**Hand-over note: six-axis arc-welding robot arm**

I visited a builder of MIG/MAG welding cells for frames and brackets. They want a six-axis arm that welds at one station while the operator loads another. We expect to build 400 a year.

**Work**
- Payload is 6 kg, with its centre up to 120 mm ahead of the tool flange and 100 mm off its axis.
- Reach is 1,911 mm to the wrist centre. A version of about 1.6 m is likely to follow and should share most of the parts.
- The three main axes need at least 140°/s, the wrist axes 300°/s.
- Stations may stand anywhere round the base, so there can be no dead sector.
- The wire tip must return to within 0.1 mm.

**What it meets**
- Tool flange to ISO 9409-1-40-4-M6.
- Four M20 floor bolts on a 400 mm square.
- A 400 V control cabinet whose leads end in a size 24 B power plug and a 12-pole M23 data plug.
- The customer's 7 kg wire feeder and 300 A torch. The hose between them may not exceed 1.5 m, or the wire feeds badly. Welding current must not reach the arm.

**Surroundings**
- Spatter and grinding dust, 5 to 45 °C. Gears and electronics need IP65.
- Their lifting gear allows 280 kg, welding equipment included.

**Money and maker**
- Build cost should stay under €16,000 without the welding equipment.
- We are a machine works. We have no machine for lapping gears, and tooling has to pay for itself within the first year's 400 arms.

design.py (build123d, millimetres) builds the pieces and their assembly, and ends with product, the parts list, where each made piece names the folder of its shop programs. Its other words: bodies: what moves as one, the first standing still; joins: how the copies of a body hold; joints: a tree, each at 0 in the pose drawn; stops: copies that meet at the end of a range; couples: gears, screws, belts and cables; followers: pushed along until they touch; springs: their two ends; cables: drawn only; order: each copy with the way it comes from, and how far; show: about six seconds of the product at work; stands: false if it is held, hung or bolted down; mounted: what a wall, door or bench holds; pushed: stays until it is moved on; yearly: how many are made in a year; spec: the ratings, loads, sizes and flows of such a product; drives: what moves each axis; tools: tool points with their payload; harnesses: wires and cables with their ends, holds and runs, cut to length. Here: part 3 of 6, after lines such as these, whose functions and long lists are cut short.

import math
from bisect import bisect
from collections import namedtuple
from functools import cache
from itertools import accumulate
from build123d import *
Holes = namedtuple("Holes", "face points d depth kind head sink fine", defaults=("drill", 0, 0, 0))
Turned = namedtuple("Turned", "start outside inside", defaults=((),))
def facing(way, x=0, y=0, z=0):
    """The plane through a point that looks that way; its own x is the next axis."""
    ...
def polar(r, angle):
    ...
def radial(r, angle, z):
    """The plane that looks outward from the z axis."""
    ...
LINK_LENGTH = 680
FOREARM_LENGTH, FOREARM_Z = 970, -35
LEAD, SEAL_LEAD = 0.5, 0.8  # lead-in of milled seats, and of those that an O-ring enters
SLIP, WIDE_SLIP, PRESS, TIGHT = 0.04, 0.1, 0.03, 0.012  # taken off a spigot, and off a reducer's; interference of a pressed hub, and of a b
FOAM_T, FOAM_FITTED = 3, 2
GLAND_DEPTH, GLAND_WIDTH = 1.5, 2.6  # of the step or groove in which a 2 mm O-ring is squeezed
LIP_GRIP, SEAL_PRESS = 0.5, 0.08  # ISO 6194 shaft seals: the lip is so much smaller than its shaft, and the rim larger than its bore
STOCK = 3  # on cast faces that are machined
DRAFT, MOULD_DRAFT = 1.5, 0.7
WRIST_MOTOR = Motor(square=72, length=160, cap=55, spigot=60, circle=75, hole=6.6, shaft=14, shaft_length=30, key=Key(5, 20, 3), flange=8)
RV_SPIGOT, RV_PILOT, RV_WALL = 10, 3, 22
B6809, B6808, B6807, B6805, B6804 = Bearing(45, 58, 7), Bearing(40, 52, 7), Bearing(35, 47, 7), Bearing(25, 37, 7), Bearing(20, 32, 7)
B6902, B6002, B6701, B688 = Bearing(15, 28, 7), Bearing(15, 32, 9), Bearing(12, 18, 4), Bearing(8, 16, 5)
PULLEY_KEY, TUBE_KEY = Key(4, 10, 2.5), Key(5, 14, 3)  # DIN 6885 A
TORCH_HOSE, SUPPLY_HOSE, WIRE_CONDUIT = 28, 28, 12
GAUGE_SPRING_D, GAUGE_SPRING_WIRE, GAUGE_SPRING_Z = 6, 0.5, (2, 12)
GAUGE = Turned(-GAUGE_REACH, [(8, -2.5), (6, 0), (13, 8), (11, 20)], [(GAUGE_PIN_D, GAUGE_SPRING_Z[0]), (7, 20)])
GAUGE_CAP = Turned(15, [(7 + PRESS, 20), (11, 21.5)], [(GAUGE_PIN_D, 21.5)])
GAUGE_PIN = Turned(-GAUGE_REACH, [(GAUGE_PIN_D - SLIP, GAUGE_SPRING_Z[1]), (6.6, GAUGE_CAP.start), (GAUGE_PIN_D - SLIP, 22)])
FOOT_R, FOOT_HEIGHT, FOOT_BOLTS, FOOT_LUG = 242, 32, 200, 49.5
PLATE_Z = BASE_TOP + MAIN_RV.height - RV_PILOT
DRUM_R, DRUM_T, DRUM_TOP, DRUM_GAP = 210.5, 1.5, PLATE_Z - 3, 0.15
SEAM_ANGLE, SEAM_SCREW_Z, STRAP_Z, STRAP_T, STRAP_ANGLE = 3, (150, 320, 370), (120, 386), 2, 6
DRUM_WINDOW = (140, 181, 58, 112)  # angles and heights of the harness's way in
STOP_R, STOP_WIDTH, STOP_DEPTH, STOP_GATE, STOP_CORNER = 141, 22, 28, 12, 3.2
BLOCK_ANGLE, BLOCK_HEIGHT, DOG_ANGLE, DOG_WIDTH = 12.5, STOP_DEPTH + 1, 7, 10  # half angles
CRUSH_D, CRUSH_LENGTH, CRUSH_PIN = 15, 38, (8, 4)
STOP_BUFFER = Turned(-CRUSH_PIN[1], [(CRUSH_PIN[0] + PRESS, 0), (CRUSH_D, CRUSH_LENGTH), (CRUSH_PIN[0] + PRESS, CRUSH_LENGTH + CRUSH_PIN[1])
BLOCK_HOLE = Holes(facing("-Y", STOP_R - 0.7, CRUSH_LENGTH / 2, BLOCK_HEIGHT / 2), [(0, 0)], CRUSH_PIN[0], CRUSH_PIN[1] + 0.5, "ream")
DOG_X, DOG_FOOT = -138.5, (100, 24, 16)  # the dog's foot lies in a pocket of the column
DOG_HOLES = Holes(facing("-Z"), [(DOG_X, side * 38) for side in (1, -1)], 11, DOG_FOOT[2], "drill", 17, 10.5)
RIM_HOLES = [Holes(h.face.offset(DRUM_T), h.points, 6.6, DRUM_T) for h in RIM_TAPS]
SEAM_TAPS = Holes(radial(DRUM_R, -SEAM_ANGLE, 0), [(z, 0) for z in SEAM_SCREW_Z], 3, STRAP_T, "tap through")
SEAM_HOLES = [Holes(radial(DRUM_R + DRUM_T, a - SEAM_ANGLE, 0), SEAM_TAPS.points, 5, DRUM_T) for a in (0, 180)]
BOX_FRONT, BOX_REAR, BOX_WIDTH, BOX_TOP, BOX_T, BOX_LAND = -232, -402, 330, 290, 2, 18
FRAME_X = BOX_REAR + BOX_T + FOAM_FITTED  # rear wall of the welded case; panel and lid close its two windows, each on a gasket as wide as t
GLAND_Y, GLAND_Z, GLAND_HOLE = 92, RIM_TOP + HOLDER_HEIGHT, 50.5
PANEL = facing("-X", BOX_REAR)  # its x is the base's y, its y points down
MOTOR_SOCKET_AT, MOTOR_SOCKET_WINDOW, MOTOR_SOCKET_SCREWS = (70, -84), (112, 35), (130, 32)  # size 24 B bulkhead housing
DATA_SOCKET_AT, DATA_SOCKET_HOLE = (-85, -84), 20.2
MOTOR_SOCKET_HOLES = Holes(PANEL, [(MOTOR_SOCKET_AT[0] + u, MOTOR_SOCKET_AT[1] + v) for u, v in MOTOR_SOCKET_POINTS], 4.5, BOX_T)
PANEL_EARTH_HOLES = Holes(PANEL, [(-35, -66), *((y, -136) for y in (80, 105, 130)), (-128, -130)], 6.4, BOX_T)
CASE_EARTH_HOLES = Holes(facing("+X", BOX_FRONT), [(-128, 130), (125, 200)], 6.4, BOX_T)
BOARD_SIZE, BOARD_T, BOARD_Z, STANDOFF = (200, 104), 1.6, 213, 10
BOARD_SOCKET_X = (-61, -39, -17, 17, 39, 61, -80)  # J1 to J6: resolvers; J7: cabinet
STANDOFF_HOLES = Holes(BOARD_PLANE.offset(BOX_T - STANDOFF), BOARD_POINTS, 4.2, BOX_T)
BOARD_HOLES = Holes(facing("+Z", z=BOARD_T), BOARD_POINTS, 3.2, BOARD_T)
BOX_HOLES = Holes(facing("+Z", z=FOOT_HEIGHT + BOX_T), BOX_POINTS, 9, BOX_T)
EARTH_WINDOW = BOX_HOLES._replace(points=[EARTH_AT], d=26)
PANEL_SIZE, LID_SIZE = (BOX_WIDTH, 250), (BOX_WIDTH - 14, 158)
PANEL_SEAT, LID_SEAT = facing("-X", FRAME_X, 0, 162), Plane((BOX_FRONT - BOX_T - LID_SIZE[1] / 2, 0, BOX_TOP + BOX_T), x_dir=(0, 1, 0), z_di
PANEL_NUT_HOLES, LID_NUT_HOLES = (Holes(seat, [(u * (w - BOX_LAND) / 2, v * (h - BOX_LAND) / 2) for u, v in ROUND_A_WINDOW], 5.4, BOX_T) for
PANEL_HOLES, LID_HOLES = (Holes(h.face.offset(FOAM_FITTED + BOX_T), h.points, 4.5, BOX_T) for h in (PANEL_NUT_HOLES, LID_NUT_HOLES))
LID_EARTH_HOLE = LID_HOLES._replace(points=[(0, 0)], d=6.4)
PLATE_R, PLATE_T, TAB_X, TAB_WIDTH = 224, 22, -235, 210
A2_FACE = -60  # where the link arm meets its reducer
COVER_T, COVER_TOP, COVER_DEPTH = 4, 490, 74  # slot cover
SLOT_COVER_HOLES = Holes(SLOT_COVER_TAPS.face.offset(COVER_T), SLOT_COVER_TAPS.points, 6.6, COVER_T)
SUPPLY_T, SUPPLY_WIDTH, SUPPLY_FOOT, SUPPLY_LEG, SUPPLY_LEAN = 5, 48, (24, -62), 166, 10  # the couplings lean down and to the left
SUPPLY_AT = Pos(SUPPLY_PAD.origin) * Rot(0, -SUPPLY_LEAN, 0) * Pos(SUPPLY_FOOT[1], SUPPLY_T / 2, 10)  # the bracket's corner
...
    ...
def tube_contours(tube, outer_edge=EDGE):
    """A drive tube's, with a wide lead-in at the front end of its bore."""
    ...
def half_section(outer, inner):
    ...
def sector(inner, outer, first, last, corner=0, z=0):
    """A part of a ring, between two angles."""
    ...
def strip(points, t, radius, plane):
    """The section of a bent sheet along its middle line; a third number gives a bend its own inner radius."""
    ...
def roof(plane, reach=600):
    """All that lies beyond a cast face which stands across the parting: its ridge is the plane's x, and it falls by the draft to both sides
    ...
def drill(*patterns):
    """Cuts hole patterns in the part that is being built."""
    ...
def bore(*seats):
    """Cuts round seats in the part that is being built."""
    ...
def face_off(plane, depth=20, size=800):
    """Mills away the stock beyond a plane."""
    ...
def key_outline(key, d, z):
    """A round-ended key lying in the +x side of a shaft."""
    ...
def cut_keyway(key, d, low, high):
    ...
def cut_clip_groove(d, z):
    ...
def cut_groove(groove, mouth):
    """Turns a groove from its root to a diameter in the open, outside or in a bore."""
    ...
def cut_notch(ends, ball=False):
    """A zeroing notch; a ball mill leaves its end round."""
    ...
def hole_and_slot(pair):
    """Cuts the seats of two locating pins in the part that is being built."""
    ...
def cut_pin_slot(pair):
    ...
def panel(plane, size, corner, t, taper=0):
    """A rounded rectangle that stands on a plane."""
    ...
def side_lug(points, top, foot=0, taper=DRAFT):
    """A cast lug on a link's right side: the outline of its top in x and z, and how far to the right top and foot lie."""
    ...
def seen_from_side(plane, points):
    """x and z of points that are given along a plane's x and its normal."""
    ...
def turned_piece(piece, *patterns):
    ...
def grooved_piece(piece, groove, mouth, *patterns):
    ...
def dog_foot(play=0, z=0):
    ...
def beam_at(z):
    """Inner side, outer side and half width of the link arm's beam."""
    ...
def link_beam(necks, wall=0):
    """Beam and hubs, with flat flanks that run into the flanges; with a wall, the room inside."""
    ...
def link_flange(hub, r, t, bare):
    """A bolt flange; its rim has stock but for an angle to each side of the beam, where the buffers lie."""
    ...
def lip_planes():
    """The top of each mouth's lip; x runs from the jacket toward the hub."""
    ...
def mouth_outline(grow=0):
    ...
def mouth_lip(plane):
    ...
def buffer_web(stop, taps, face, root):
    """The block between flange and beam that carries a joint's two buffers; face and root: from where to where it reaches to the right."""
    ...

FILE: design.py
@cache
def link_arm_form():
    near, far = HUB_RIB_Y
    with BuildPart() as rib:
        extrude(facing("+Y", y=-far) * sector(HUB_RIB_R - 28, HUB_RIB_R, *HUB_RIB_ANGLES, 9), far - near)
        fillet(rib.edges().filter_by(Axis.Y, reverse=True), 6)
        add([roof(Plane((0, -y, 0), (0, 0, 1), (0, way, 0))) for y, way in ((near, 1), (far, -1))], mode=Mode.SUBTRACT)
    with BuildPart() as part:
        add(link_beam([(LOW_FLANGE_R - 1, 5 - A2_FACE), (HIGH_FLANGE_R - 1, 5 - A3_FACE)]))
        add([link_flange(LOW_HUB, LOW_FLANGE_R, LINK_FLANGE, 39), link_flange(HIGH_HUB, HIGH_FLANGE_R, HIGH_FLANGE, 44)])
        for hub, skirt in ((LOW_HUB, SKIRT), (HIGH_HUB, HIGH_SKIRT)):
            add(spun([(0, 5), (skirt[0][0], 5), *skirt, (0, skirt[1][1])], facing("-Y", *hub.origin)))
        add([rib.part, *map(mouth_lip, lip_planes())])
        add([buffer_web(A2_STOP, A2_BUFFER_TAPS, -A2_FACE - STOCK, 106), buffer_web(A3_STOP, A3_BUFFER_TAPS, SHROUD_RIM + 3, 121)])
    return part.part


def link_openings():
    """The two mouths and the hand holes."""
    mouths = [Solid.extrude(plane.offset(25) * mouth_outline(), plane.z_dir * -55) for plane in lip_planes()]
    return mouths + [panel(Plane((35, HAND_HOLE_Y, z), x_dir=(0, 0, 1), z_dir=(1, 0, 0)), HAND_HOLE, 30, 70, DRAFT) for z in CLAMP_Z]


@cache
def link_arm_cores():
    """The hollow of beam and hubs, with its openings."""
    with BuildPart() as part:
        add(link_beam(NECK_ROOMS, LINK_WALL))
        add(link_openings())
        add(spun([(0, 0), (18, 0), (11, -LINK_EARTH_TAP.depth), (0, -LINK_EARTH_TAP.depth)], LINK_EARTH_TAP.face), mode=Mode.SUBTRACT)
    return [part.part]


def stud_taps():
    """Where the jacket's studs go into the beam: its front, its outer side and its back."""
    slope = (JACKET_LOW[2] - JACKET_HIGH[2]) / (JACKET_Z[1] - JACKET_Z[0])
    lean = (JACKET_LOW[1] - JACKET_HIGH[1]) / (JACKET_Z[1] - JACKET_Z[0])
    found = []
    for z in STUD_Z:
        inner, outer, half = beam_at(z)
        found += [Holes(Plane((way * half, -(inner + outer) / 2, z), x_dir=(0, 1, 0), z_dir=(way, 0, slope)), points, 6, LINK_WALL + 1, "tap through")
                  for way, points in ((1, [(0, 0)]), (-1, [(14, 0), (-14, 0)]))]
        found.append(Holes(Plane((0, -outer, z), x_dir=(1, 0, 0), z_dir=(0, -1, lean)), [(14, 0), (-14, 0)], 6, LINK_WALL + 1, "tap through"))
    return found


def gauge_tracks(width=21):
    """What is milled away round each flange, drawn on its floor."""
    return [hub * sector(r, r + width, beam + TRACK_ANGLE, beam + 360 - TRACK_ANGLE, 0, -depth)
            for hub, r, beam, depth in ((LOW_HUB, LOW_FLANGE_R, 0, LOW_TRACK), (HIGH_HUB, HIGH_FLANGE_R, 180, HIGH_TRACK))]


def make_link_arm():
    with BuildPart() as part:
        add(link_arm_form())
        add(link_arm_cores(), mode=Mode.SUBTRACT)
        bore(*LINK_FACES, *LINK_SEATS)
        for track in gauge_tracks():
            extrude(track, 30, dir=(0, 1, 0), mode=Mode.SUBTRACT)
        drill(LINK_LOW_HOLES, LINK_HIGH_HOLES, LINK_LOW_TAPS, LINK_HIGH_TAPS, *A2_BUFFER_TAPS, *A3_BUFFER_TAPS, *LINK_OIL_TAPS, *TUNNEL_HOLES, *CLAMPING_HOLES, LINK_EARTH_TAP, *stud_taps())
        drill(*LINK_OIL_WAYS)
        cut_notch(A2_NOTCH)
        cut_notch(A3_NOTCH)
    return part.part


@cache
def arm_housing_form():
    """A tall belt case that tapers into a round neck, with the elbow's shroud on the right and the motor's pad on the left."""
    with BuildPart() as part:
        add(body([(ARM_REAR - 8, *ARM_ROWS[0][1:]), *ARM_ROWS[1:]], at=Plane.XZ))
        add(spun([(0, -70), (50, -70), (57, -38, 30), (ARM_FLANGE / 2, -20, 4), (ARM_FLANGE / 2, 8), (0, 8)], ARM_FORWARD))
        add(spun([(0, 0), (74, 0), (84, 22), (SHROUD_R + 1, 40, 10), (SHROUD_R, SHROUD_RIM), (0, SHROUD_RIM)], facing("-Y")))
        upper, lower = (seen_from_side(face, [(-16, 0), (7.3, 0)]) for face in A3_LUG_FACES)
        add(side_lug(upper + lower[::-1], A3_STOP.d / 2 - A3_STOP.y, 42))
        add(panel(BELT_WINDOW_SEAT.offset(-20), [size + 3 for size in BELT_COVER], 8, 20 + STOCK, 3))
        add(spun([(0, -10), (86, -10), (86, 0), (81, ARM_FLANGE / 2 + 1), (0, ARM_FLANGE / 2 + 1)], facing("+Y")))  # cast high, to lie on in the first set-up
        with BuildSketch(Plane.XY.offset(60)):
            with Locations(*((x, 0) for x in PAD_X)):
                Ellipse(17, 35)
        extrude(amount=PAD_Z - 50)
        add(rod(30, 0, ELBOW_HOLDER_Z + 5, facing("+Z", ELBOW_HOLDER_X)) - roof(facing("+Z", z=ELBOW_HOLDER_Z + 2)))
        for plane in (facing("+Z", z=PAD_Z), Plane(ARM_FORWARD.origin, (0, 0, 1), (1, 0, 0)), Plane(ARM_BACKWARD.origin, (0, 0, 1), (-1, 0, 0))):
            add(roof(plane.offset(STOCK + 1)), mode=Mode.SUBTRACT)
    return part.part


@cache
def arm_housing_cores():
    wall = RV_PILOT + STOCK - A3_WALL_Y
    with BuildPart() as front:
        add(body(ARM_ROOM_ROWS, start=(8, "flat"), at=Plane.XZ))
        add(rod(150, 40, 80, facing("+Y")), mode=Mode.SUBTRACT)  # metal for the motor's screws
        add(rod(90, -36, 60, ARM_FORWARD))
        add(spun([(0, -110), (51, -110), (51, 8), (17, 8), (17, wall), (SHROUD_BORE_R, wall, 6), (SHROUD_BORE_R, 140), (0, 140)], facing("-Y")))
    with BuildPart() as rear:
        with BuildSketch(facing("-X", BULKHEAD_X, 0, FOREARM_Z)):
            SlotCenterToCenter(2 * MOTOR_PITCH, 2 * BELT_ROOM_R, rotation=90)
        extrude(amount=120)
        add(panel(BELT_WINDOW_SEAT.offset(-25), BELT_WINDOW, 8, 45, 1.1))
    return [front.part, rear.part]


def make_arm_housing():
    with BuildPart() as part:
        add(arm_housing_form())
        add(arm_housing_cores(), mode=Mode.SUBTRACT)
        for plane in (ARM_FORWARD, ARM_BACKWARD, PAD_TAPS.face):
            face_off(plane)
        bore(*A3_GEAR_SEATS, *A3_MOTOR_SEATS, ARM_PILOT_SEAT, BEARING_PLATE_SEAT, *BULKHEAD_SEATS, *RETAINER_SEATS)
        add(panel(BELT_WINDOW_SEAT, [size + 2 for size in BELT_COVER], 2, STOCK + 1), mode=Mode.SUBTRACT)
        drill(A3_CARRIER_HOLES, FIXTURE_HOLES, A3_MOTOR_TAPS, BELT_COVER_TAPS, A3_GAUGE_TAP, ARM_FRONT_TAPS, ARM_FRONT_DOWEL, ARM_REAR_TAPS, ARM_REAR_DOWELS, RETAINER_TAPS, PAD_TAPS, ELBOW_HOLDER_TAP, ARM_EARTH_TAP)
    return part.part


@cache
def extension_form():
    """A tube along z with a bolt flange behind, a flared end in front, a rib on each side, and a low pad above and below."""
    r, big = TUBE_D / 2, ARM_FLANGE / 2
    with BuildPart() as part:
        add(rod(ARM_FLANGE, -8, EXTENSION_FLANGE + 8))
        add([roof(facing("-Z", z=-STOCK)), roof(facing("+Z", z=EXTENSION_FLANGE + STOCK))], mode=Mode.SUBTRACT)
        add(spun([(0, -10), (53, -10), (53, 2), (r, 2), (r, EXTENSION - 50, 60), (big - 1, EXTENSION - 18, 10), (big - 1, EXTENSION + 8), (0, EXTENSION + 8)]))
        add([roof(facing("-Z", z=-4 - STOCK)), roof(facing("+Z", z=EXTENSION + STOCK))], mode=Mode.SUBTRACT)
        rows = [(EXTENSION_FLANGE - 4, -72, 72, -11, 11, 6, 0), (120, -68, 68, -11, 11, 6, 0), (215, -59, 59, -10, 10, 6, 0)]
        add(body(rows, at=Plane((0, 0, 0), x_dir=(0, 0, 1), z_dir=(0, 1, 0))))
        add([panel(facing(way, z=115).offset(r - 3), (130, 26), 10, 6, 25) for way in ("+Y", "-Y")])
    return part.part


def extension_cores():
    return [spun([(0, -60), (44, -60), (44, 10, 8), (54, 30, 8), (54, EXTENSION - 45, 8), (45, EXTENSION - 15, 8), (45, EXTENSION + 55), (0, EXTENSION + 55)])]


def make_extension():
    with BuildPart() as part:
        add(extension_form())
        add(extension_cores(), mode=Mode.SUBTRACT)
        face_off(EXTENSION_TAPS.face)
        r = (ARM_PILOT - SLIP) / 2
        add(spun([(0, -10), (90, -10), (90, 0), (r, 0), (r, LEAD - 4), (r - LEAD, -4), (0, -4)]), mode=Mode.SUBTRACT)  # spigot
        add(spun([(TUBE_D / 2 + 1, 0), (90, 0), (90, 8), (TUBE_D / 2 + 1, 8)], Plane.XY.offset(EXTENSION_FLANGE)), mode=Mode.SUBTRACT)  # face under the screw heads
        bore(EXTENSION_SEAT)
        drill(EXTENSION_HOLES, EXTENSION_TAPS, *EXTENSION_DOWELS)
    return part.part


def cheek_outline(sizes, inset=0, z=0):
    """Round the cross shaft and the bend axis, with a waist between them: the outline of cheek, gasket and side cover."""
    rear, upper, lower, front = (size - inset for size in sizes)
    edges = [Edge.make_three_point_arc((x, r, z), (x + r, 0, z), (x, -r, z)) for x, r in ((CROSS_X, -rear), (0, front))]
    for side, waist in ((1, upper), (-1, lower)):
        for x, r in ((CROSS_X, rear), (0, front)):
            edges.append(Edge.make_bezier(*((x + (WAIST_X - x) * k / 3, side * y, z) for k, y in enumerate((r, r, waist, waist)))))
    face = Face(Wire(edges))
    return face if face.normal_at().Z > 0 else -face


def cheek_form(cheek):
    with BuildPart() as part:
        extrude(cheek_outline(cheek.sizes, z=CHEEK_IN), CHEEK_OUT - CHEEK_IN + 5)
        fillet(part.edges().group_by(Axis.Z)[0], 6)
        add(roof(facing("-Z", z=CHEEK_IN + 0.1)), mode=Mode.SUBTRACT)
        add(roof(facing("+Z", z=CHEEK_OUT + STOCK)), mode=Mode.SUBTRACT)
    return part.part


@cache
def fork_form():
    with BuildPart() as part:
        add(body([(FORK_REAR - 6, *FORK_ROWS[0][1:]), *FORK_ROWS[1:]], end=(BRIDGE_R, "y")) - roof(facing("+X", FORK_ROWS[-1][0] - 0.6)))
        add([Rot(turn, 0, 0) * cheek_form(cheek) for turn, cheek in zip((90, -90), CHEEKS)])
        add(spun([(0, BEND_FACE - 3), (39, BEND_FACE - 3), (41, CHEEK_IN + 8), (0, CHEEK_IN + 8)], facing("+Y")) - roof(Plane.XZ.offset(STOCK - BOSS_FACE.face.origin.Y)))  # boss round the A5 unit
        add(spun([(0, -10), (16, -10), (12, 1), (0, 1)], WRIST_BUFFER_TAP.face) - roof(WRIST_BUFFER_TAP.face))
        add(roof(FORK_BACK.offset(STOCK)), mode=Mode.SUBTRACT)
    return part.part

@cache
def fork_cores():
    with BuildPart() as cross:
        add(spun([(0, -95), (17, -95), (17, -25), (29, -25, 4), (30, 33, 2), (25, 33), (25, 95), (0, 95)], facing("+Y", CROSS_X)))
        add(spun([(0, 0), (29.5, 0), (29.5, 33, 2), (25, 33), (25, 110), (0, 110)], facing("-X", CROSS_X)))
    return [cross.part, spun([(0, -95), (17, -95), (17, -10), (24, 10), (24, 95), (0, 95)], facing("+Y"))]


def make_fork():
    with BuildPart() as part:
        add(fork_form())
        add(fork_cores(), mode=Mode.SUBTRACT)
        for plane in (FORK_LEFT, FORK_RIGHT, FORK_BACK):
            face_off(plane)
        bore(*FORK_LEFT_SEATS, *FORK_RIGHT_SEATS, *FORK_BACK_SEATS, BOSS_FACE)
        drill(*FORK_LEFT_TAPS, *FORK_RIGHT_TAPS, *FORK_BACK_TAPS, *FORK_GREASE_TAPS, A5_GAUGE_TAP, WRIST_BUFFER_TAP)
    return part.part


@cache
def swing_body_form():
    with BuildPart() as part:
        add(spun([(0, -SWING_SIDE - 6), (SWING_HUB_R - 3, -SWING_SIDE - 6), (SWING_HUB_R, 0, 100), (SWING_HUB_R - 3, BEND_FACE + 8), (0, BEND_FACE + 8)], facing("+Y")))
        add(body([(x, -SWING_SIDE - 6, y, -z, z, 5, 0) for x, y, z in ((-42, -34, 12), (-22, -26, 20))]) - roof(facing("-X", -39.5)))  # tail for the zeroing notch
        add([roof(Plane((0, y, 0), (1, 0, 0), (0, y, 0))) for y in (-SWING_SIDE - STOCK, BEND_FACE + 1 + STOCK)], mode=Mode.SUBTRACT)
        add(spun([(0, 0), (27, 0), (30, 40, 20), (SWING_D / 2, 64, 20), (SWING_D / 2, SWING_NOSE + 8), (0, SWING_NOSE + 8)], facing("+X")))
        add(roof(SWING_FRONT.offset(STOCK)), mode=Mode.SUBTRACT)
    return part.part


@cache
def swing_body_cores():
    with BuildPart() as part:
        add(spun([(0, -20), (21, -20, 4), (21, 85), (0, 85)], facing("-Y")))
        add(rod(34, 0, 130, facing("+X")))
    return [part.part]


def make_swing_body():
    with BuildPart() as part:
        add(swing_body_form())
        add(swing_body_cores(), mode=Mode.SUBTRACT)
        face_off(SWING_FRONT)
        bore(*SWING_RIGHT_SEATS, *SWING_LEFT_SEATS, *SWING_FRONT_SEATS)
        add(SWING_LEFT.offset(-GLAND_DEPTH) * plain_ring(BEND_O_RING + 2 - GLAND_WIDTH, BEND_O_RING + 2 + GLAND_WIDTH, GLAND_DEPTH), mode=Mode.SUBTRACT)
        drill(SWING_HOLES, *SWING_TAPS, *SWING_GREASE_TAPS)
        cut_notch(A5_NOTCH, ball=True)
        cut_notch(NOSE_NOTCH)
    return part.part


def cover_dome(cheek, wall=0):
    """A side cover as cast or, with its wall, the room inside."""
    top = SIDE_COVER_HEIGHT - wall
    with BuildPart() as part:
        loft([cheek_outline([(size - wall) * (1 - level ** n) ** (1 / n) for size, n in zip(*cheek)], level / 2, (top + COVER_STOCK) * level / DOME_LEVELS[-1] - COVER_STOCK) for level in DOME_LEVELS])
        with BuildSketch(Plane.XY.offset(top)):
            Circle((COVER_BOSS_D - wall) / 2)
            SlotCenterPoint(((CROSS_X + COVER_PANEL_END) / 2, 0), (COVER_PANEL_END, 0), COVER_BOSS_D - wall)
        extrude(amount=COVER_BOSS_HEIGHT, taper=35)
    return part.part


def cover_room(cheek):
    with BuildPart() as room:
        add(cover_dome(cheek, SIDE_COVER_WALL))
        with Locations(*COVER_POINTS[cheek]):
            add(spun([(0, -4), (4, -4), (4, 4), (6, 8), (6, SIDE_COVER_HEIGHT), (0, SIDE_COVER_HEIGHT)]), mode=Mode.SUBTRACT)
    return room.part


def side_cover(cheek):
    with BuildPart() as part:
        add(cover_dome(cheek))
        add(cover_room(cheek), mode=Mode.SUBTRACT)
        face_off(facing("-Z"))
        with BuildSketch(Plane.XY.offset(NOTCH_Z)) as notches:
            with Locations(*(Pos(*at) * Rot(0, 0, a) * Pos(5, 0) for at, a in cover_screws(cheek))):
                SlotCenterToCenter(10, NOTCH_WIDTH)
        extrude(notches.sketch, SIDE_COVER_HEIGHT, mode=Mode.SUBTRACT)
        bore(ROLLER_RELIEF)
        drill(SIDE_COVER_HOLES[cheek])
    return part.part


def make_side_cover():
    return side_cover(LARGE_CHEEK)


def make_small_side_cover():
    return side_cover(SMALL_CHEEK)


def wrist_housing_form():
    """A flanged sleeve with stock all over."""
    (pilot_d, _), (flange_d, flange), (d, end) = WRIST_HOUSING.outside
    low = WRIST_HOUSING.start - STOCK
    return spun([(0, low), (pilot_d / 2 + 2, low), (pilot_d / 2 + STOCK, -STOCK), (flange_d / 2 + 2.8, -STOCK), (flange_d / 2 + STOCK, 0), (flange_d / 2 + 2.5, flange + 2.5, 2),
                 (d / 2 + 3.5, flange + 2.5, 4), (d / 2 + 2, end + STOCK), (0, end + STOCK)])


def wrist_housing_cores():
    (rear, web_low), (web, web_high), (seat, seat_end), (front, end) = ((d / 2 - STOCK, z) for d, z in WRIST_HOUSING.inside)
    return [spun([(0, -40), (rear - 2, -40), (rear, -STOCK), (rear, web_low - STOCK, 3), (web, web_low - STOCK), (web, web_high + STOCK), (seat, web_high + STOCK, 3),
                  (seat, seat_end + STOCK), (front, seat_end + STOCK, 3), (front - 2, end + 30), (0, end + 30)])]


# ================================================================ sheet pieces
def drum_half(first, *patterns):
    with BuildPart() as part:
        extrude(sector(DRUM_R, DRUM_R + DRUM_T, first + DRUM_GAP, first + 180 - DRUM_GAP, 0, FOOT_HEIGHT), DRUM_TOP - FOOT_HEIGHT, dir=(0, 0, 1))
        drill(*RIM_HOLES, *patterns)
    return part.part


def make_left_drum():
    first, last, low, high = DRUM_WINDOW
    with BuildPart() as part:
        add(drum_half(0, SEAM_HOLES[1]))
        extrude(sector(DRUM_R - 5, DRUM_R + 5, first, last, 0, low), high - low, dir=(0, 0, 1), mode=Mode.SUBTRACT)
    return part.part


def make_right_drum():
    return drum_half(180, SEAM_HOLES[0])


def make_seam_strap():
    with BuildPart() as part:
        extrude(sector(DRUM_R - STRAP_T, DRUM_R, -STRAP_ANGLE, STRAP_ANGLE, 0, STRAP_Z[0]), STRAP_Z[1] - STRAP_Z[0], dir=(0, 0, 1))
        drill(SEAM_TAPS)
    return part.part


def box_window(seat, size):
    return panel(seat.offset(-BOX_T - 1), [s - 2 * BOX_LAND for s in size], 6, BOX_T + FOAM_T + 2)


def make_box_front():
    """Front wall and sides, welded to the frame all along their edges."""
    front, side = BOX_FRONT - BOX_T / 2, (BOX_WIDTH + BOX_T) / 2
    with BuildPart() as part:
        extrude(strip([(FRAME_X, side), (front, side), (front, -side), (FRAME_X, -side)], BOX_T, BOX_T, Plane.XY.offset(FOOT_HEIGHT)), BOX_TOP + BOX_T - FOOT_HEIGHT, dir=(0, 0, 1))
        fillet(part.edges().filter_by(Axis.Y).group_by(Axis.X)[0], 2 * BOX_T)
        drill(Holes(facing("+X", BOX_FRONT, GLAND_Y, GLAND_Z), [(0, 0)], GLAND_HOLE, BOX_T), CASE_EARTH_HOLES)
    return part.part


def make_box_frame():
    """Top, rear wall and floor. The floor is bedded on the base with sealant."""
    front, rear, floor, top = BOX_FRONT - BOX_T, FRAME_X + BOX_T / 2, FOOT_HEIGHT + BOX_T / 2, BOX_TOP + BOX_T / 2
    with BuildPart() as part:
        extrude(strip([(front, top), (rear, top), (rear, floor), (front, floor)], BOX_T, BOX_T, Plane.XZ), BOX_WIDTH / 2, both=True)
        fillet(part.edges().filter_by(Axis.Z).group_by(Axis.X)[-1], BOX_T)
        add([box_window(PANEL_SEAT, PANEL_SIZE), box_window(LID_SEAT, LID_SIZE)], mode=Mode.SUBTRACT)
        drill(BOX_HOLES, EARTH_WINDOW, PANEL_NUT_HOLES, LID_NUT_HOLES)
    return part.part


def make_connector_panel():
    with BuildPart() as part:
        add(panel(PANEL_SEAT.offset(FOAM_FITTED), PANEL_SIZE, 6, BOX_T))
        with BuildSketch(PANEL):
            with Locations(MOTOR_SOCKET_AT):
                RectangleRounded(*MOTOR_SOCKET_WINDOW, 3)
            with Locations(DATA_SOCKET_AT):
                Circle(DATA_SOCKET_HOLE / 2)
        extrude(amount=-BOX_T, mode=Mode.SUBTRACT)
        drill(PANEL_HOLES, MOTOR_SOCKET_HOLES, PANEL_EARTH_HOLES, STANDOFF_HOLES)
    return part.part


def flat_cover(seat, size, t, holes, window=None):
    """A lid, or with a window its gasket."""
    with BuildPart() as part:
        with BuildSketch(seat):
            RectangleRounded(*size, 6)
            with Locations(*holes.points):
                Circle(holes.d / 2, mode=Mode.SUBTRACT)
            if window:
                RectangleRounded(*window, 6, mode=Mode.SUBTRACT)
        extrude(amount=t)
    return part.part


def make_box_lid():
    with BuildPart() as part:
        add(flat_cover(LID_SEAT.offset(FOAM_FITTED), LID_SIZE, BOX_T, LID_HOLES))
        drill(LID_EARTH_HOLE)
    return part.part


def make_lid_gasket():
    return flat_cover(LID_SEAT, LID_SIZE, FOAM_T, LID_HOLES, [s - 2 * BOX_LAND for s in LID_SIZE])


def make_panel_gasket():
    return flat_cover(PANEL_SEAT, PANEL_SIZE, FOAM_T, PANEL_HOLES, [s - 2 * BOX_LAND for s in PANEL_SIZE])


def make_belt_cover():
    return flat_cover(BELT_WINDOW_SEAT.offset(FOAM_FITTED), BELT_COVER, BELT_COVER_T, BELT_COVER_HOLES)


def make_belt_gasket():
    return flat_cover(BELT_WINDOW_SEAT, BELT_COVER, FOAM_T, BELT_COVER_HOLES, BELT_WINDOW)


def make_resolver_board():
    with BuildPart() as part:
        Box(*BOARD_SIZE, BOARD_T, align=UP)
        pegs = [(x + u, 4.58 - BOARD_SIZE[1] / 2) for k, x in enumerate(BOARD_SOCKET_X) for u in ((3.85, -3.85) if k < 6 else (0,))]  # Micro-Fit 43045
        drill(BOARD_HOLES, Holes(BOARD_HOLES.face, pegs, 3, BOARD_T))
    return part.part


def make_slot_cover():
    x = TAB_X - COVER_T / 2
    with BuildPart() as part:
        extrude(strip([(x, PLATE_Z), (x, COVER_TOP), (x + COVER_DEPTH, COVER_TOP)], COVER_T, 8, Plane.XZ), TAB_WIDTH / 2 - 12, both=True)
        fillet(part.edges().filter_by(Axis.Z).group_by(Axis.X)[-1], 10)
        drill(SLOT_COVER_HOLES)
    return part.part


def make_supply_bracket():
    line = [(SUPPLY_FOOT[0] - SUPPLY_FOOT[1], 0), (0, 0), polar(SUPPLY_LEG, 90 - SUPPLY_LEAN)]
    with BuildPart() as part:
        extrude(strip(line, SUPPLY_T, 6, Plane(SUPPLY_AT)), SUPPLY_WIDTH / 2, both=True)
        fillet([edge for edge in part.edges() if abs(edge.length - SUPPLY_T) < 0.01], 8)
        drill(SUPPLY_HOLES, HOSE_COUPLING_HOLES, WIRE_COUPLING_HOLE)
    return part.part


def jacket_shape(grow):
    (inner, outer, half), (top_inner, top_outer, top_half) = JACKET_LOW, JACKET_HIGH
    wedge = Solid.make_wedge(2 * (half + grow), JACKET_Z[1] - JACKET_Z[0], outer - inner + 2 * grow, half - top_half, top_inner - inner,
                             half + top_half + 2 * grow, top_outer - inner + 2 * grow, Plane((-half - grow, grow - inner, JACKET_Z[0]), (1, 0, 0), (0, -1, 0)))
    return wedge.fillet(JACKET_R + grow, wedge.edges().sort_by(SortBy.LENGTH)[-4:])


def make_jacket():
    """Spatter guard wrapped round the link arm; its two ends meet at the back."""
    with BuildPart() as part:
        add(jacket_shape(JACKET_T + 0.1))
        add(jacket_shape(0.1), mode=Mode.SUBTRACT)
        seam = [(-sum(beam_at(z)[:2]) / 2 + side, z) for z, side in ((0, 1), (LINK_LENGTH, 1), (LINK_LENGTH, -1), (0, -1))]
        extrude(outline(seam, Plane.YZ), 100, dir=(-1, 0, 0), mode=Mode.SUBTRACT)
        with Locations((0, -JACKET_LOW[0], JACKET_Z[0])):
            Box(JACKET_NOTCH[0], 10, JACKET_NOTCH[1], align=UP, mode=Mode.SUBTRACT)
        drill(*(Holes(h.face.offset(JACKET_T), h.points, 6.6, JACKET_T) for h in stud_taps()))
    return part.part


def make_feeder_bracket():
    """A shelf with round corners and a lip bent up along its left edge."""
    z, (rear, front), (right, left) = PAD_Z + BRACKET_T / 2, BRACKET_X, BRACKET_Y
    with BuildPart() as part:
        extrude(strip([(0, z), (left, z), (left, z + BRACKET_LIP)], BRACKET_T, 5, Plane.YZ.offset(BRACKET_LIP_X[0])), BRACKET_LIP_X[1] - BRACKET_LIP_X[0], dir=(1, 0, 0))
        fillet(part.edges().filter_by(Axis.Y).group_by(Axis.Z)[-1], 10)
        extrude(outline([(x, y, BRACKET_CORNER) for x, y in ((rear, right), (front, right), (front, left - 8), (rear, left - 8))], Plane.XY.offset(PAD_Z)), BRACKET_T)
        drill(BRACKET_HOLES, INSULATOR_HOLES, LIP_HOLE)
    return part.part


def make_band():
    """The clamp that holds the hose support on the wrist housing; its ears stand to the right."""
    r, end = HOUSING_D / 2, (Align.MAX, Align.CENTER)
    with BuildPart() as part:
        with BuildSketch(Plane.YZ) as sketch:
            Circle(r + BAND_T)
            Rectangle(BAND_EAR, 2 * (BAND_GAP + BAND_T), align=end)
            Circle(r, mode=Mode.SUBTRACT)
            Rectangle(BAND_EAR, 2 * BAND_GAP, align=end, mode=Mode.SUBTRACT)
            for at, bend in ((r + BAND_T, 3), (r, 3 + BAND_T)):
                fillet([v for v in sketch.vertices() if abs(math.hypot(v.X, v.Y) - at) < 0.01 and v.X < 0], bend)
        extrude(amount=BAND_WIDTH / 2, both=True)
        angle, behind = BAND_NOTCH
        extrude(Plane.YZ * sector(r - 1, r + BAND_T + 1, -angle, angle, 0, A4_GAUGE_X - BAND_X - behind), BAND_WIDTH, dir=(1, 0, 0), mode=Mode.SUBTRACT)
        drill(BAND_HOLES, Holes(facing("+Z", z=r + BAND_T), [(0, 0)], 8, BAND_T))
    return part.part


def make_saddle():
    z = SADDLE_T / 2
    line = [(-SADDLE_END, z - SADDLE_DROP), (-SADDLE_FLAT, z), (SADDLE_FLAT, z), (SADDLE_END, z - SADDLE_DROP)]
    with BuildPart() as part:
        extrude(strip(line, SADDLE_T, 6, Plane.XZ), SADDLE_WIDTH / 2, both=True)
        drill(SADDLE_HOLES, Holes(SADDLE_HOLES.face, [(0, 0)], 8, SADDLE_T))
    return part.part


def make_hose_strap():
    t = HOSE_STRAP_T
    side, high = (TORCH_HOSE + t) / 2 + 0.1, HOSE_STRAP_HEIGHT + t / 2
    line = [(-SADDLE_WIDTH / 2, t / 2), (-side, t / 2), (-side, high, 11), (side, high, 11), (side, t / 2), (SADDLE_WIDTH / 2, t / 2)]
    with BuildPart() as part:
        extrude(strip(line, t, t, Plane.YZ), HOSE_STRAP_LENGTH / 2, both=True)
        drill(HOSE_STRAP_HOLES)
    return part.part


def cover_gasket(cheek):
    with BuildPart() as part:
        with BuildSketch():
            add(cheek_outline(cheek.sizes))
            add(cheek_outline(cheek.sizes, 2 * COVER_EDGE), mode=Mode.SUBTRACT)
            with Locations(*COVER_POINTS[cheek]):
                Circle(SIDE_COVER_HOLES[cheek].d / 2, mode=Mode.SUBTRACT)
        extrude(amount=GASKET_T)
    return part.part


def make_cover_gasket():
    return cover_gasket(LARGE_CHEEK)


def make_small_cover_gasket():
    return cover_gasket(SMALL_CHEEK)


def shim(seat, cartridge, holes):
    with BuildPart() as part:
        with BuildSketch():
            Circle(cartridge.outside[-1][0] / 2)
            Circle((seat + WIDE_SLIP) / 2, mode=Mode.SUBTRACT)
            with Locations(*holes.points):
                Circle(holes.d / 2, mode=Mode.SUBTRACT)
        extrude(amount=SHIM)
    return part.part


def make_short_shim():
    return shim(SHORT_SEAT, SHORT_CARTRIDGE, SHORT_CARTRIDGE_HOLES)


def make_long_shim():
    return shim(LONG_SEAT, LONG_CARTRIDGE, LONG_CARTRIDGE_HOLES)


def make_end_washer():
    with BuildPart() as part:
        Cylinder(8.5, END_WASHER_T, align=UP)
        Hole(2.25)
    return part.part


# ================================================================ milled pieces
def make_stop_block():
    """A wedge whose flat face carries the buffer; turned over, it is the other end of the sliding stop."""
    with BuildPart() as part:
        extrude(sector(STOP_R - STOP_WIDTH / 2 + 0.2, STOP_R + STOP_WIDTH / 2 - 0.2, 0, BLOCK_ANGLE, STOP_CORNER), BLOCK_HEIGHT, dir=(0, 0, 1))
        face_off(BLOCK_HOLE.face, CRUSH_LENGTH)
        drill(BLOCK_HOLE)
    return part.part


def make_wrist_buffer():
    front = WRIST_BUFFER_HOLE.face.origin.X
    with BuildPart() as part:
        with BuildSketch():
            add(sector(BRIDGE_R, BRIDGE_R + WRIST_BUFFER_T, -WRIST_BUFFER_ANGLE, WRIST_BUFFER_ANGLE, 1))
            add(outline([(31, -22.5), (front, -14, 6), (front, 14, 6), (31, 22.5)]))
            add(outline([(28, -18), (front - WRIST_BUFFER_T, -15, 4.2), (front - WRIST_BUFFER_T, 15, 4.2), (28, 18)]), mode=Mode.SUBTRACT)  # over the fork's boss
        extrude(amount=WRIST_BUFFER_WIDTH / 2)
        draft(part.faces().filter_by(Axis.Z, reverse=True), Plane.XY, MOULD_DRAFT)
        mirror(about=Plane.XY)
        drill(WRIST_BUFFER_HOLE)
    return part.part


def dog_blade():
    return sector(STOP_R - DOG_WIDTH / 2, STOP_R + DOG_WIDTH / 2, 180 - DOG_ANGLE, 180 + DOG_ANGLE, 1)


def make_stop_dog():
    with BuildPart() as part:
        extrude(dog_foot(WIDE_SLIP), DOG_FOOT[2])
        extrude(dog_blade(), STOP_DEPTH, dir=(0, 0, -1))
        drill(DOG_HOLES)
    return part.part


def make_motor_plate():
    with BuildPart() as part:
        with BuildSketch(ARM_BACKWARD):
            RectangleRounded(*MOTOR_PLATE)
        extrude(amount=MOTOR_PLATE_T)
        with BuildSketch(PLATE_BACK):
            RectangleRounded(WRIST_MOTOR.square, WRIST_MOTOR.square, 8)
        extrude(amount=MOTOR_PAD)
        bore(*WRIST_MOTOR_SEATS)
        drill(MOTOR_PLATE_HOLES, MOTOR_PLATE_DOWELS, *WRIST_MOTOR_TAPS, *JACK_TAPS)
    return part.part


def holder_outline():
    return outline([(*p, 8.5 if k in (2, 3, 7) else 3) for k, p in enumerate(HOLDER_OUTLINE)], Plane.XZ)


def make_torch_holder():
    with BuildPart() as part:
        extrude(holder_outline(), HOLDER_WIDTH / 2, both=True)
        bore(HOLDER_SEAT)
        with Locations((sum(CLAMP_X) / 2, 0, TORCH_Z)):
            Box(40, HOLDER_SLIT, 50, align=UP, mode=Mode.SUBTRACT)
        drill(HOLDER_HOLES, CLAMP_HOLE, CLAMP_TAP)
        hole_and_slot(HOLDER_DOWELS)
    return part.part


# ================================================================ turned pieces
def moulded_buffer(piece):
    """It narrows toward its tip, and the well for its screw widens."""
    ((d, length),), ((hole, floor), (well, _)) = piece.outside, piece.inside
    lean = length * math.tan(math.radians(MOULD_DRAFT))
    with BuildPart() as part:
        revolve(outline([(hole / 2, 0), (d / 2, 0), (d / 2 - lean, length, 2), (well / 2 + lean, length, 1), (well / 2, floor), (hole / 2 + 0.1, floor)], Plane.XZ))
    return part.part


def make_buffer():
    return moulded_buffer(BUFFER)


def make_elbow_buffer():
    return moulded_buffer(ELBOW_BUFFER)


def make_stop_buffer():
    return turned_piece(STOP_BUFFER)


def make_gauge_cartridge():
    return turned_piece(GAUGE)


def make_gauge_cap():
    return turned_piece(GAUGE_CAP)


def gauge_pin_contours():
    """Its tip is a 90 degree cone."""
    outer, inner = contours(GAUGE_PIN)
    r = GAUGE_PIN.outside[0][0] / 2
    return [(0.3, GAUGE_PIN.start), (r, GAUGE_PIN.start + r - 0.3), *outer[2:]], inner


def make_gauge_pin():
    with BuildPart() as part:
        revolve(half_section(*gauge_pin_contours()))
    return part.part


def make_gauge_spring():
    with BuildPart() as part:
        Cylinder(GAUGE_SPRING_D / 2, GAUGE_SPRING_Z[1] - GAUGE_SPRING_Z[0], align=UP)
        Hole(GAUGE_SPRING_D / 2 - GAUGE_SPRING_WIRE)
    return part.part


def make_tube_sleeve():
    return turned_piece(TUBE_SLEEVE)

def make_bearing_plate():
    return grooved_piece(BEARING_PLATE, PLATE_GROOVE, B6809.bore)


def make_wrist_housing():
    return grooved_piece(WRIST_HOUSING, ROLL_SEAL_GROOVE, ADAPTER_D, HOUSING_HOLES, HOUSING_DOWEL, A4_GAUGE_TAP, ROLL_CASE_HOLES)


def make_fork_adapter():
    with BuildPart() as part:
        add(turned_piece(ADAPTER, ADAPTER_INNER_HOLES, ADAPTER_OUTER_HOLES))
        cut_notch(A4_NOTCH)
    return part.part


def make_short_cartridge():
    return grooved_piece(SHORT_CARTRIDGE, SHORT_GROOVE, SHORT_SEAT, SHORT_CARTRIDGE_HOLES)


def make_long_cartridge():
    return grooved_piece(LONG_CARTRIDGE, LONG_GROOVE, LONG_SEAT, LONG_CARTRIDGE_HOLES)


def make_tool_flange():
    with BuildPart() as part:
        add(turned_piece(TOOL_FLANGE, FLANGE_TAPS, FLANGE_PIN_HOLE, FLANGE_HOLES))
        cut_notch(FLANGE_NOTCH)
        cut_pin_slot(FLANGE_SLOT)
    return part.part


def make_insulating_flange():
    with BuildPart() as part:
        add(turned_piece(INSULATING_FLANGE, INSULATING_HOLES, INSULATING_PIN_HOLE, INSULATING_TAPS))
        hole_and_slot(INSULATING_DOWELS)
    return part.part


def make_spring_socket():
    return turned_piece(SPRING_SOCKET, *SOCKET_TAPS)


def make_steady_bush():
    root, low, high = STEADY_GROOVE
    with BuildPart() as part:
        revolve(half_section(*contours(STEADY_BUSH, STEADY_EDGE)))
        revolve(outline([(root / 2, low), (root, low), (root, high), (root / 2, high)], Plane.XZ), mode=Mode.SUBTRACT)
    return part.part


def make_eccentric():
    with BuildPart() as part:
        add(turned_piece(ECCENTRIC, ECCENTRIC_HOLE, TOMMY_HOLE))
        cut_clip_groove(B6002.bore, ROLLER_Z + B6002.width)
    return part.part


def make_support_spring():
    with BuildPart() as part:
        Cylinder(SPRING_D / 2, SPRING_LENGTH, align=UP)
        Hole(SPRING_D / 2 - SPRING_WIRE)
    return part.part


def make_coupling():
    with BuildPart() as part:
        add(turned_piece(COUPLING, COUPLING_PIN_HOLE, COUPLING_SET_TAP))
        cut_keyway(WRIST_MOTOR.key, WRIST_MOTOR.shaft, COUPLING.start, COUPLING.outside[-1][1])
    return part.part


def drive_slot(tube, slot, side=0):
    """The slot by which a tube's front end plugs onto a key or pin of the wrist; its mouth flares at 30 degrees."""
    width, length, flare = slot
    run = flare * math.sqrt(3)
    with BuildSketch(radial(0, side, tube.outside[-1][1])) as sketch:
        SlotOverall(2 * length, width)
        Polygon((-run, width / 2), (-run, -width / 2), (2 * run, -width / 2 - 3 * flare), (2 * run, width / 2 + 3 * flare), align=None)
    return sketch.sketch


def drive_tube(tube, slots=(), set_screws=(), holes=()):
    with BuildPart() as part:
        revolve(half_section(*tube_contours(tube)))
        for slot in slots:
            extrude(slot, 30, mode=Mode.SUBTRACT)
        for h in set_screws:
            with Locations(h.face.offset(-h.depth)):
                Box(TUBE_FLAT, 20, h.depth, align=UP, mode=Mode.SUBTRACT)
        if holes:
            drill(*holes)
    return part.part


def make_outer_tube():
    return drive_tube(OUTER_TUBE, set_screws=OUTER_SET_TAPS)


def make_extension_tube():
    return drive_tube(EXTENSION_TUBE, [drive_slot(EXTENSION_TUBE, TUBE_SLOT)])


def make_middle_tube():
    with BuildPart() as part:
        add(drive_tube(MIDDLE_TUBE, [drive_slot(MIDDLE_TUBE, TUBE_SLOT)], MIDDLE_SET_TAPS))
        cut_groove(TUBE_GROOVE, B6805.bore)
    return part.part


def make_inner_tube():
    return drive_tube(INNER_TUBE, [drive_slot(INNER_TUBE, PIN_SLOT, side) for side in (0, 180)], holes=[INNER_PIN_HOLE])


# ================================================================ pulleys and bevel gears
def pulley_radius(pulley):
    return (ARM_PULLEY_D if pulley.teeth == ARM_TEETH else WRIST_PULLEY_D) / 2


def toothed_outline(pulley):
    """HTD grooves: a round bottom, flared flanks and rounded tips."""
    r = pulley_radius(pulley)
    foot = Vector(*polar(GROOVE_R, 90 + GROOVE_FLARE))
    mouth = foot + Vector(*polar(GROOVE_DEPTH, GROOVE_FLARE))
    with BuildSketch() as groove:
        with BuildLine():
            ThreePointArc(foot, (-GROOVE_R, 0), (foot.X, -foot.Y))
            Polyline((foot.X, -foot.Y), (mouth.X, -mouth.Y), mouth, foot)
        make_face()
    with BuildSketch() as wheel:
        Circle(r)
        with PolarLocations(r - GROOVE_DEPTH + GROOVE_R, pulley.teeth):
            add(groove.sketch, mode=Mode.SUBTRACT)
        fillet([v for v in wheel.vertices() if math.hypot(v.X, v.Y) > r - 0.01], TOOTH_TIP_R)
    return wheel.sketch


def toothed_pulley(pulley, key=None, shaft=0, *patterns):
    with BuildPart() as part:
        add(turned_piece(pulley.blank, *patterns))
        with BuildSketch(Plane.XY.offset(pulley.low)):
            Circle(pulley_radius(pulley) + 1)
            add(toothed_outline(pulley), mode=Mode.SUBTRACT)
        extrude(amount=pulley.high - pulley.low, mode=Mode.SUBTRACT)
        if key:
            cut_keyway(key, shaft, pulley.blank.start, pulley.blank.outside[-1][1])
    return part.part


def make_wrist_pulley():
    return toothed_pulley(WRIST_PULLEY, PULLEY_KEY, PULLEY_BORE)


def make_short_motor_pulley():
    return toothed_pulley(SHORT_MOTOR_PULLEY, WRIST_MOTOR.key, WRIST_MOTOR.shaft, PULLEY_SET_TAP)


def make_long_motor_pulley():
    return toothed_pulley(LONG_MOTOR_PULLEY, WRIST_MOTOR.key, WRIST_MOTOR.shaft, PULLEY_SET_TAP)


def make_middle_pulley():
    return toothed_pulley(MIDDLE_PULLEY, None, 0, *MIDDLE_SET_TAPS)


def make_outer_pulley():
    d, width = BORE_CLIP_GROOVE
    with BuildPart() as part:
        add(toothed_pulley(OUTER_PULLEY, None, 0, *OUTER_SET_TAPS))
        add(rod(d, MIDDLE_BEARING_X - width, MIDDLE_BEARING_X), mode=Mode.SUBTRACT)
    return part.part


def on_back_cone(gear, height):
    """Radius and distance from the apex of a point that lies so far above the pitch cone, at the teeth's large end."""
    r = BEVEL_MODULE * gear.teeth / 2
    return r + height / math.sqrt(2), r - height / math.sqrt(2)


def bevel_contours(gear, shank):
    """The turned blank of a mitre gear and its shank, with the apex at the origin."""
    r, z = on_back_cone(gear, ADDENDUM)
    head = [(gear.front * r / z, gear.front), (r, z), (r, z + 0.6), (r - (gear.back - z - 0.6), gear.back), (shank.outside[0][0] / 2, gear.back)]
    return head + stepped(shank.start, shank.outside)[2:], stepped(gear.front, shank.inside or [(0, shank.outside[-1][1])], -1)


def along_spiral(gear, point, size):
    """Carries a point along its tooth, to size times its distance from the apex."""
    turn = math.sqrt(2) * math.tan(math.radians(SPIRAL_ANGLE)) * math.log(size)
    return (point * size).rotate(Axis.Z, gear.hand * math.degrees(turn))


def gap_edges(gear, size=1):
    """Flank, root and flank of a gap between involute stub teeth, in a plane across the pitch cone; size is 1 at the large end."""
    cone = BEVEL_MODULE * gear.teeth / math.sqrt(2)
    pressure = math.atan(math.tan(math.radians(BEVEL_PRESSURE)) / math.cos(math.radians(SPIRAL_ANGLE)))

    def flank(height, side):
        angle = math.acos(min(1, cone * math.cos(pressure) / (cone + height)))
        half = (math.pi * BEVEL_MODULE + BEVEL_BACKLASH) / (4 * cone) + math.tan(angle) - angle - math.tan(pressure) + pressure
        r, z = on_back_cone(gear, height)
        point = Vector(*polar(r, side * math.degrees(half) * math.sqrt(2)), z).normalized() * cone
        for _ in range(10):
            point = along_spiral(gear, point, cone * math.sqrt(2) / (point.X + point.Z))
        return along_spiral(gear, point, size)

    left, right = ([flank(h * DEDENDUM, side) for h in (-0.95, -0.65, -0.2, 0.4, 1)] for side in (1, -1))
    return [Edge.make_spline(left[::-1]), Edge.make_three_point_arc(left[0], flank(-DEDENDUM, 0), right[0]), Edge.make_spline(right)]


def tooth_gap(gear):
    sections = (gap_edges(gear, size) for size in (0.6, 0.7, 0.8, 0.9, 1, 1.1))
    return Solid.make_loft([Wire([*edges, Edge.make_line(edges[2] @ 1, edges[0] @ 0)]) for edges in sections])


def bevel_gear(gear, shank):
    with BuildPart() as part:
        revolve(half_section(*bevel_contours(gear, shank)))
        with PolarLocations(0, gear.teeth):
            add(tooth_gap(gear), mode=Mode.SUBTRACT)
    return part.part


def pulley_shaft(gear, shank):
    with BuildPart() as part:
        add(bevel_gear(gear, shank))
        cut_clip_groove(round(shank.outside[1][0]), CLIP_Z)
        extrude(key_outline(PULLEY_KEY, PULLEY_BORE, KEY_Z), 5, mode=Mode.SUBTRACT)
        drill(SHAFT_END_TAP)
    return part.part


def make_large_bevel_shaft():
    return pulley_shaft(LARGE_BEVEL, LARGE_SHAFT)


def make_small_bevel_shaft():
    return pulley_shaft(SMALL_BEVEL, SMALL_SHAFT)


def make_nose_bevel_shaft():
    return pulley_shaft(SMALL_MATE, SMALL_SHAFT)


def make_hollow_bevel_shaft():
    with BuildPart() as part:
        add(bevel_gear(LARGE_MATE, HOLLOW_SHAFT))
        cut_clip_groove(B6804.bore, CLIP_Z)
        extrude(key_outline(TUBE_KEY, B6804.bore, HOLLOW_KEY_Z), 5, mode=Mode.SUBTRACT)
    return part.part


def make_input_bevel():
    return bevel_gear(SMALL_MATE, INPUT_BEVEL)


def make_centre_shaft():
    with BuildPart() as part:
        add(turned_piece(CENTRE_SHAFT, CENTRE_PIN_HOLE))
        cut_clip_groove(B688.bore, HOLLOW_END)
    return part.part


# ================================================================ standard parts
CAP_HEADS = {3: (5.5, 2.5), 4: (7, 3), 5: (8.5, 4), 6: (10, 5), 8: (13, 6), 10: (16, 8), 12: (18, 10)}  # ISO 4762: head, key
BUTTON_HEADS = {3: (5.7, 2), 4: (7.6, 2.5), 5: (9.5, 3), 6: (10.5, 4), 8: (14, 5)}  # ISO 7380
NUTS = {4: (7, 3.2), 5: (8, 4.7), 6: (10, 5.2), 8: (13, 6.8), 16: (22, 5), 20: (24, 4), 25: (30, 5), 50: (60, 6)}  # ISO 4032, and the lock nuts of glands and couplings: flats, height
WASHERS = {3: (3.2, 12, 1.5), 5: (5.3, 10, 1), 6: (6.4, 12, 1.6), 12: (13, 24, 2.5)}  # ISO 7089; M3 is a penny washer
HEX_HEAD = 0.7  # ISO 4017: the head's height over the thread's diameter
LOCK_WASHER, SEALING_WASHER, LARGE_SEALING_WASHER = (6.4, 12, 0.5), (8.2, 12, 1), (10.2, 14, 1)  # DIN 137 M6, pressed flat; DIN 7603 A


@cache
def screw(standard):
    kind, size = standard.split(" M")
    d, length = map(int, size.split("x"))
    tip = min(0.6, 0.12 * d)
    points = [(0, -length), (d / 2 - tip, -length), (d / 2, tip - length), (d / 2, 0)]
    if kind == "ISO4762":
        (head, key), top = CAP_HEADS[d], d
        points += [(head / 2, 0), (head / 2, 0.9 * d), (0.45 * head, d)]
    elif kind == "ISO7380":
        (head, key), top = BUTTON_HEADS[d], 0.55 * d
        points += [(head / 2, 0), (head / 2, 0.15 * top), (0.45 * head, 0.4 * top), (0.24 * head, top)]
    elif kind == "ISO10642":
        key, top = BUTTON_HEADS[d][1], 0
        points[-1:] = [(d / 2, -0.62 * d), (1.12 * d, 0)]
    else:
        key, top = NUTS[d][0] if kind == "ISO4017" else d / 2, 0
    with BuildPart() as part:
        revolve(outline(points + [(0, top)], Plane.XZ))
        with BuildSketch(Plane.XY.offset(top)):
            RegularPolygon(key / 2, 6, major_radius=False)
        if kind == "ISO4017":
            extrude(amount=HEX_HEAD * d)
        else:
            extrude(amount=-0.55 * (top or 0.85 * d), mode=Mode.SUBTRACT)
    return part.part


@cache
def plain_ring(inside, outside, width):
    """Washer, standoff, dowel or shaft seal."""
    with BuildPart() as part:
        Cylinder(outside / 2, width, align=UP)
        if inside:
            Hole(inside / 2)
    return part.part


def screw_plug(plug):
    with BuildPart() as part:
        add(turned_piece(Turned(-plug.length, [(plug.d, 0), (plug.collar, PLUG_COLLAR)])))
        with BuildSketch(Plane.XY.offset(PLUG_COLLAR)):
            RegularPolygon(plug.key / 2, 6, major_radius=False)
        extrude(amount=-5, mode=Mode.SUBTRACT)
    return part.part


def nut(d):
    flats, height = NUTS[d]
    with BuildPart() as part:
        with BuildSketch():
            RegularPolygon(flats / 2, 6, major_radius=False)
            Circle(d / 2, mode=Mode.SUBTRACT)
        extrude(amount=height)
    return part.part


def washer(d):
    return plain_ring(*WASHERS[d])


def make_clinch_nut():
    with BuildPart() as part:
        revolve(outline([(2, -0.9), (2.7, -0.9), (2.7, 0), (3.95, 0), (3.95, 2), (2, 2)], Plane.XZ))
    return part.part


def ball_row(b, play=0):
    return Solid.make_torus((b.bore + b.outside) / 4, 0.14 * (b.outside - b.bore) + play, Plane.XY.offset(b.width / 2))


def inner_ring(b):
    """With its row of balls."""
    with BuildPart() as part:
        add([plain_ring(b.bore, b.bore + 0.32 * (b.outside - b.bore), b.width), ball_row(b)])
    return part.part


def outer_ring(b):
    """With its raceway and two seals."""
    with BuildPart() as part:
        add(turned_piece(Turned(0, [(b.outside, b.width)], [(b.bore + 0.32 * (b.outside - b.bore) + 0.4, b.width)])))
        add(ball_row(b, 0.05), mode=Mode.SUBTRACT)
    return part.part


def circlip(d):
    root, width = CLIP_GROOVES[d]
    with BuildPart() as part:
        extrude(sector(root / 2, 0.55 * d + 0.8, 12, 348), width - 0.1, dir=(0, 0, 1))
    return part.part


def make_bore_circlip():
    d, width = BORE_CLIP_GROOVE
    with BuildPart() as part:
        extrude(sector(d / 2 - 2.4, d / 2, 15, 345), width - 0.1, dir=(0, 0, -1))
    return part.part


def parallel_key(key, d, z):
    with BuildPart() as part:
        extrude(key_outline(key, d, z), key.w)
    return part.part


def o_ring(inside, cord):
    with BuildPart() as part:
        Torus((inside + cord) / 2, cord / 2)
    return part.part


def ring_in(groove, cord):
    return Pos(0, 0, (groove.low + groove.high) / 2) * o_ring(groove.root, cord)


def x_ring(inside, cord):
    with BuildPart() as part:
        with BuildSketch(Plane.XZ):
            with Locations(((inside + cord) / 2, 0)):
                RectangleRounded(cord, cord, cord / 5)
                with PolarLocations(0.65 * cord, 4):
                    Circle(cord / 4, mode=Mode.SUBTRACT)
        revolve()
    return part.part


def lip_seal(seal):
    """Its back lies on z = 0; its lip points down, toward the grease."""
    r, out, w = seal.bore / 2, (seal.outside + SEAL_PRESS) / 2, seal.width
    with BuildPart() as part:
        revolve(outline([(r + 0.3, 0), (out, 0), (out, -w), (out - 1, -w), (out - 1, -1.5), (r + 1.3, -1.5), (r + 1.3, 0.5 - w), (r + 0.3, 0.5 - w), (r - LIP_GRIP / 2, 1 - w), (r + 0.3, -1.5)], Plane.XZ))
    return part.part


def toothed_belt(d, centres):
    """Lies on two equal pulleys, at the origin and along x; its teeth are drawn on the free spans."""
    with BuildPart() as part:
        with BuildSketch():
            with Locations((centres / 2, 0)):
                SlotCenterToCenter(centres, d + 2 * BELT_BACK)
                SlotCenterToCenter(centres, d, mode=Mode.SUBTRACT)
                with GridLocations(BELT_PITCH, d - 1.2, int(centres / BELT_PITCH) - 4, 2):
                    Circle(1.45)
        extrude(amount=BELT_WIDTH)
    return part.part
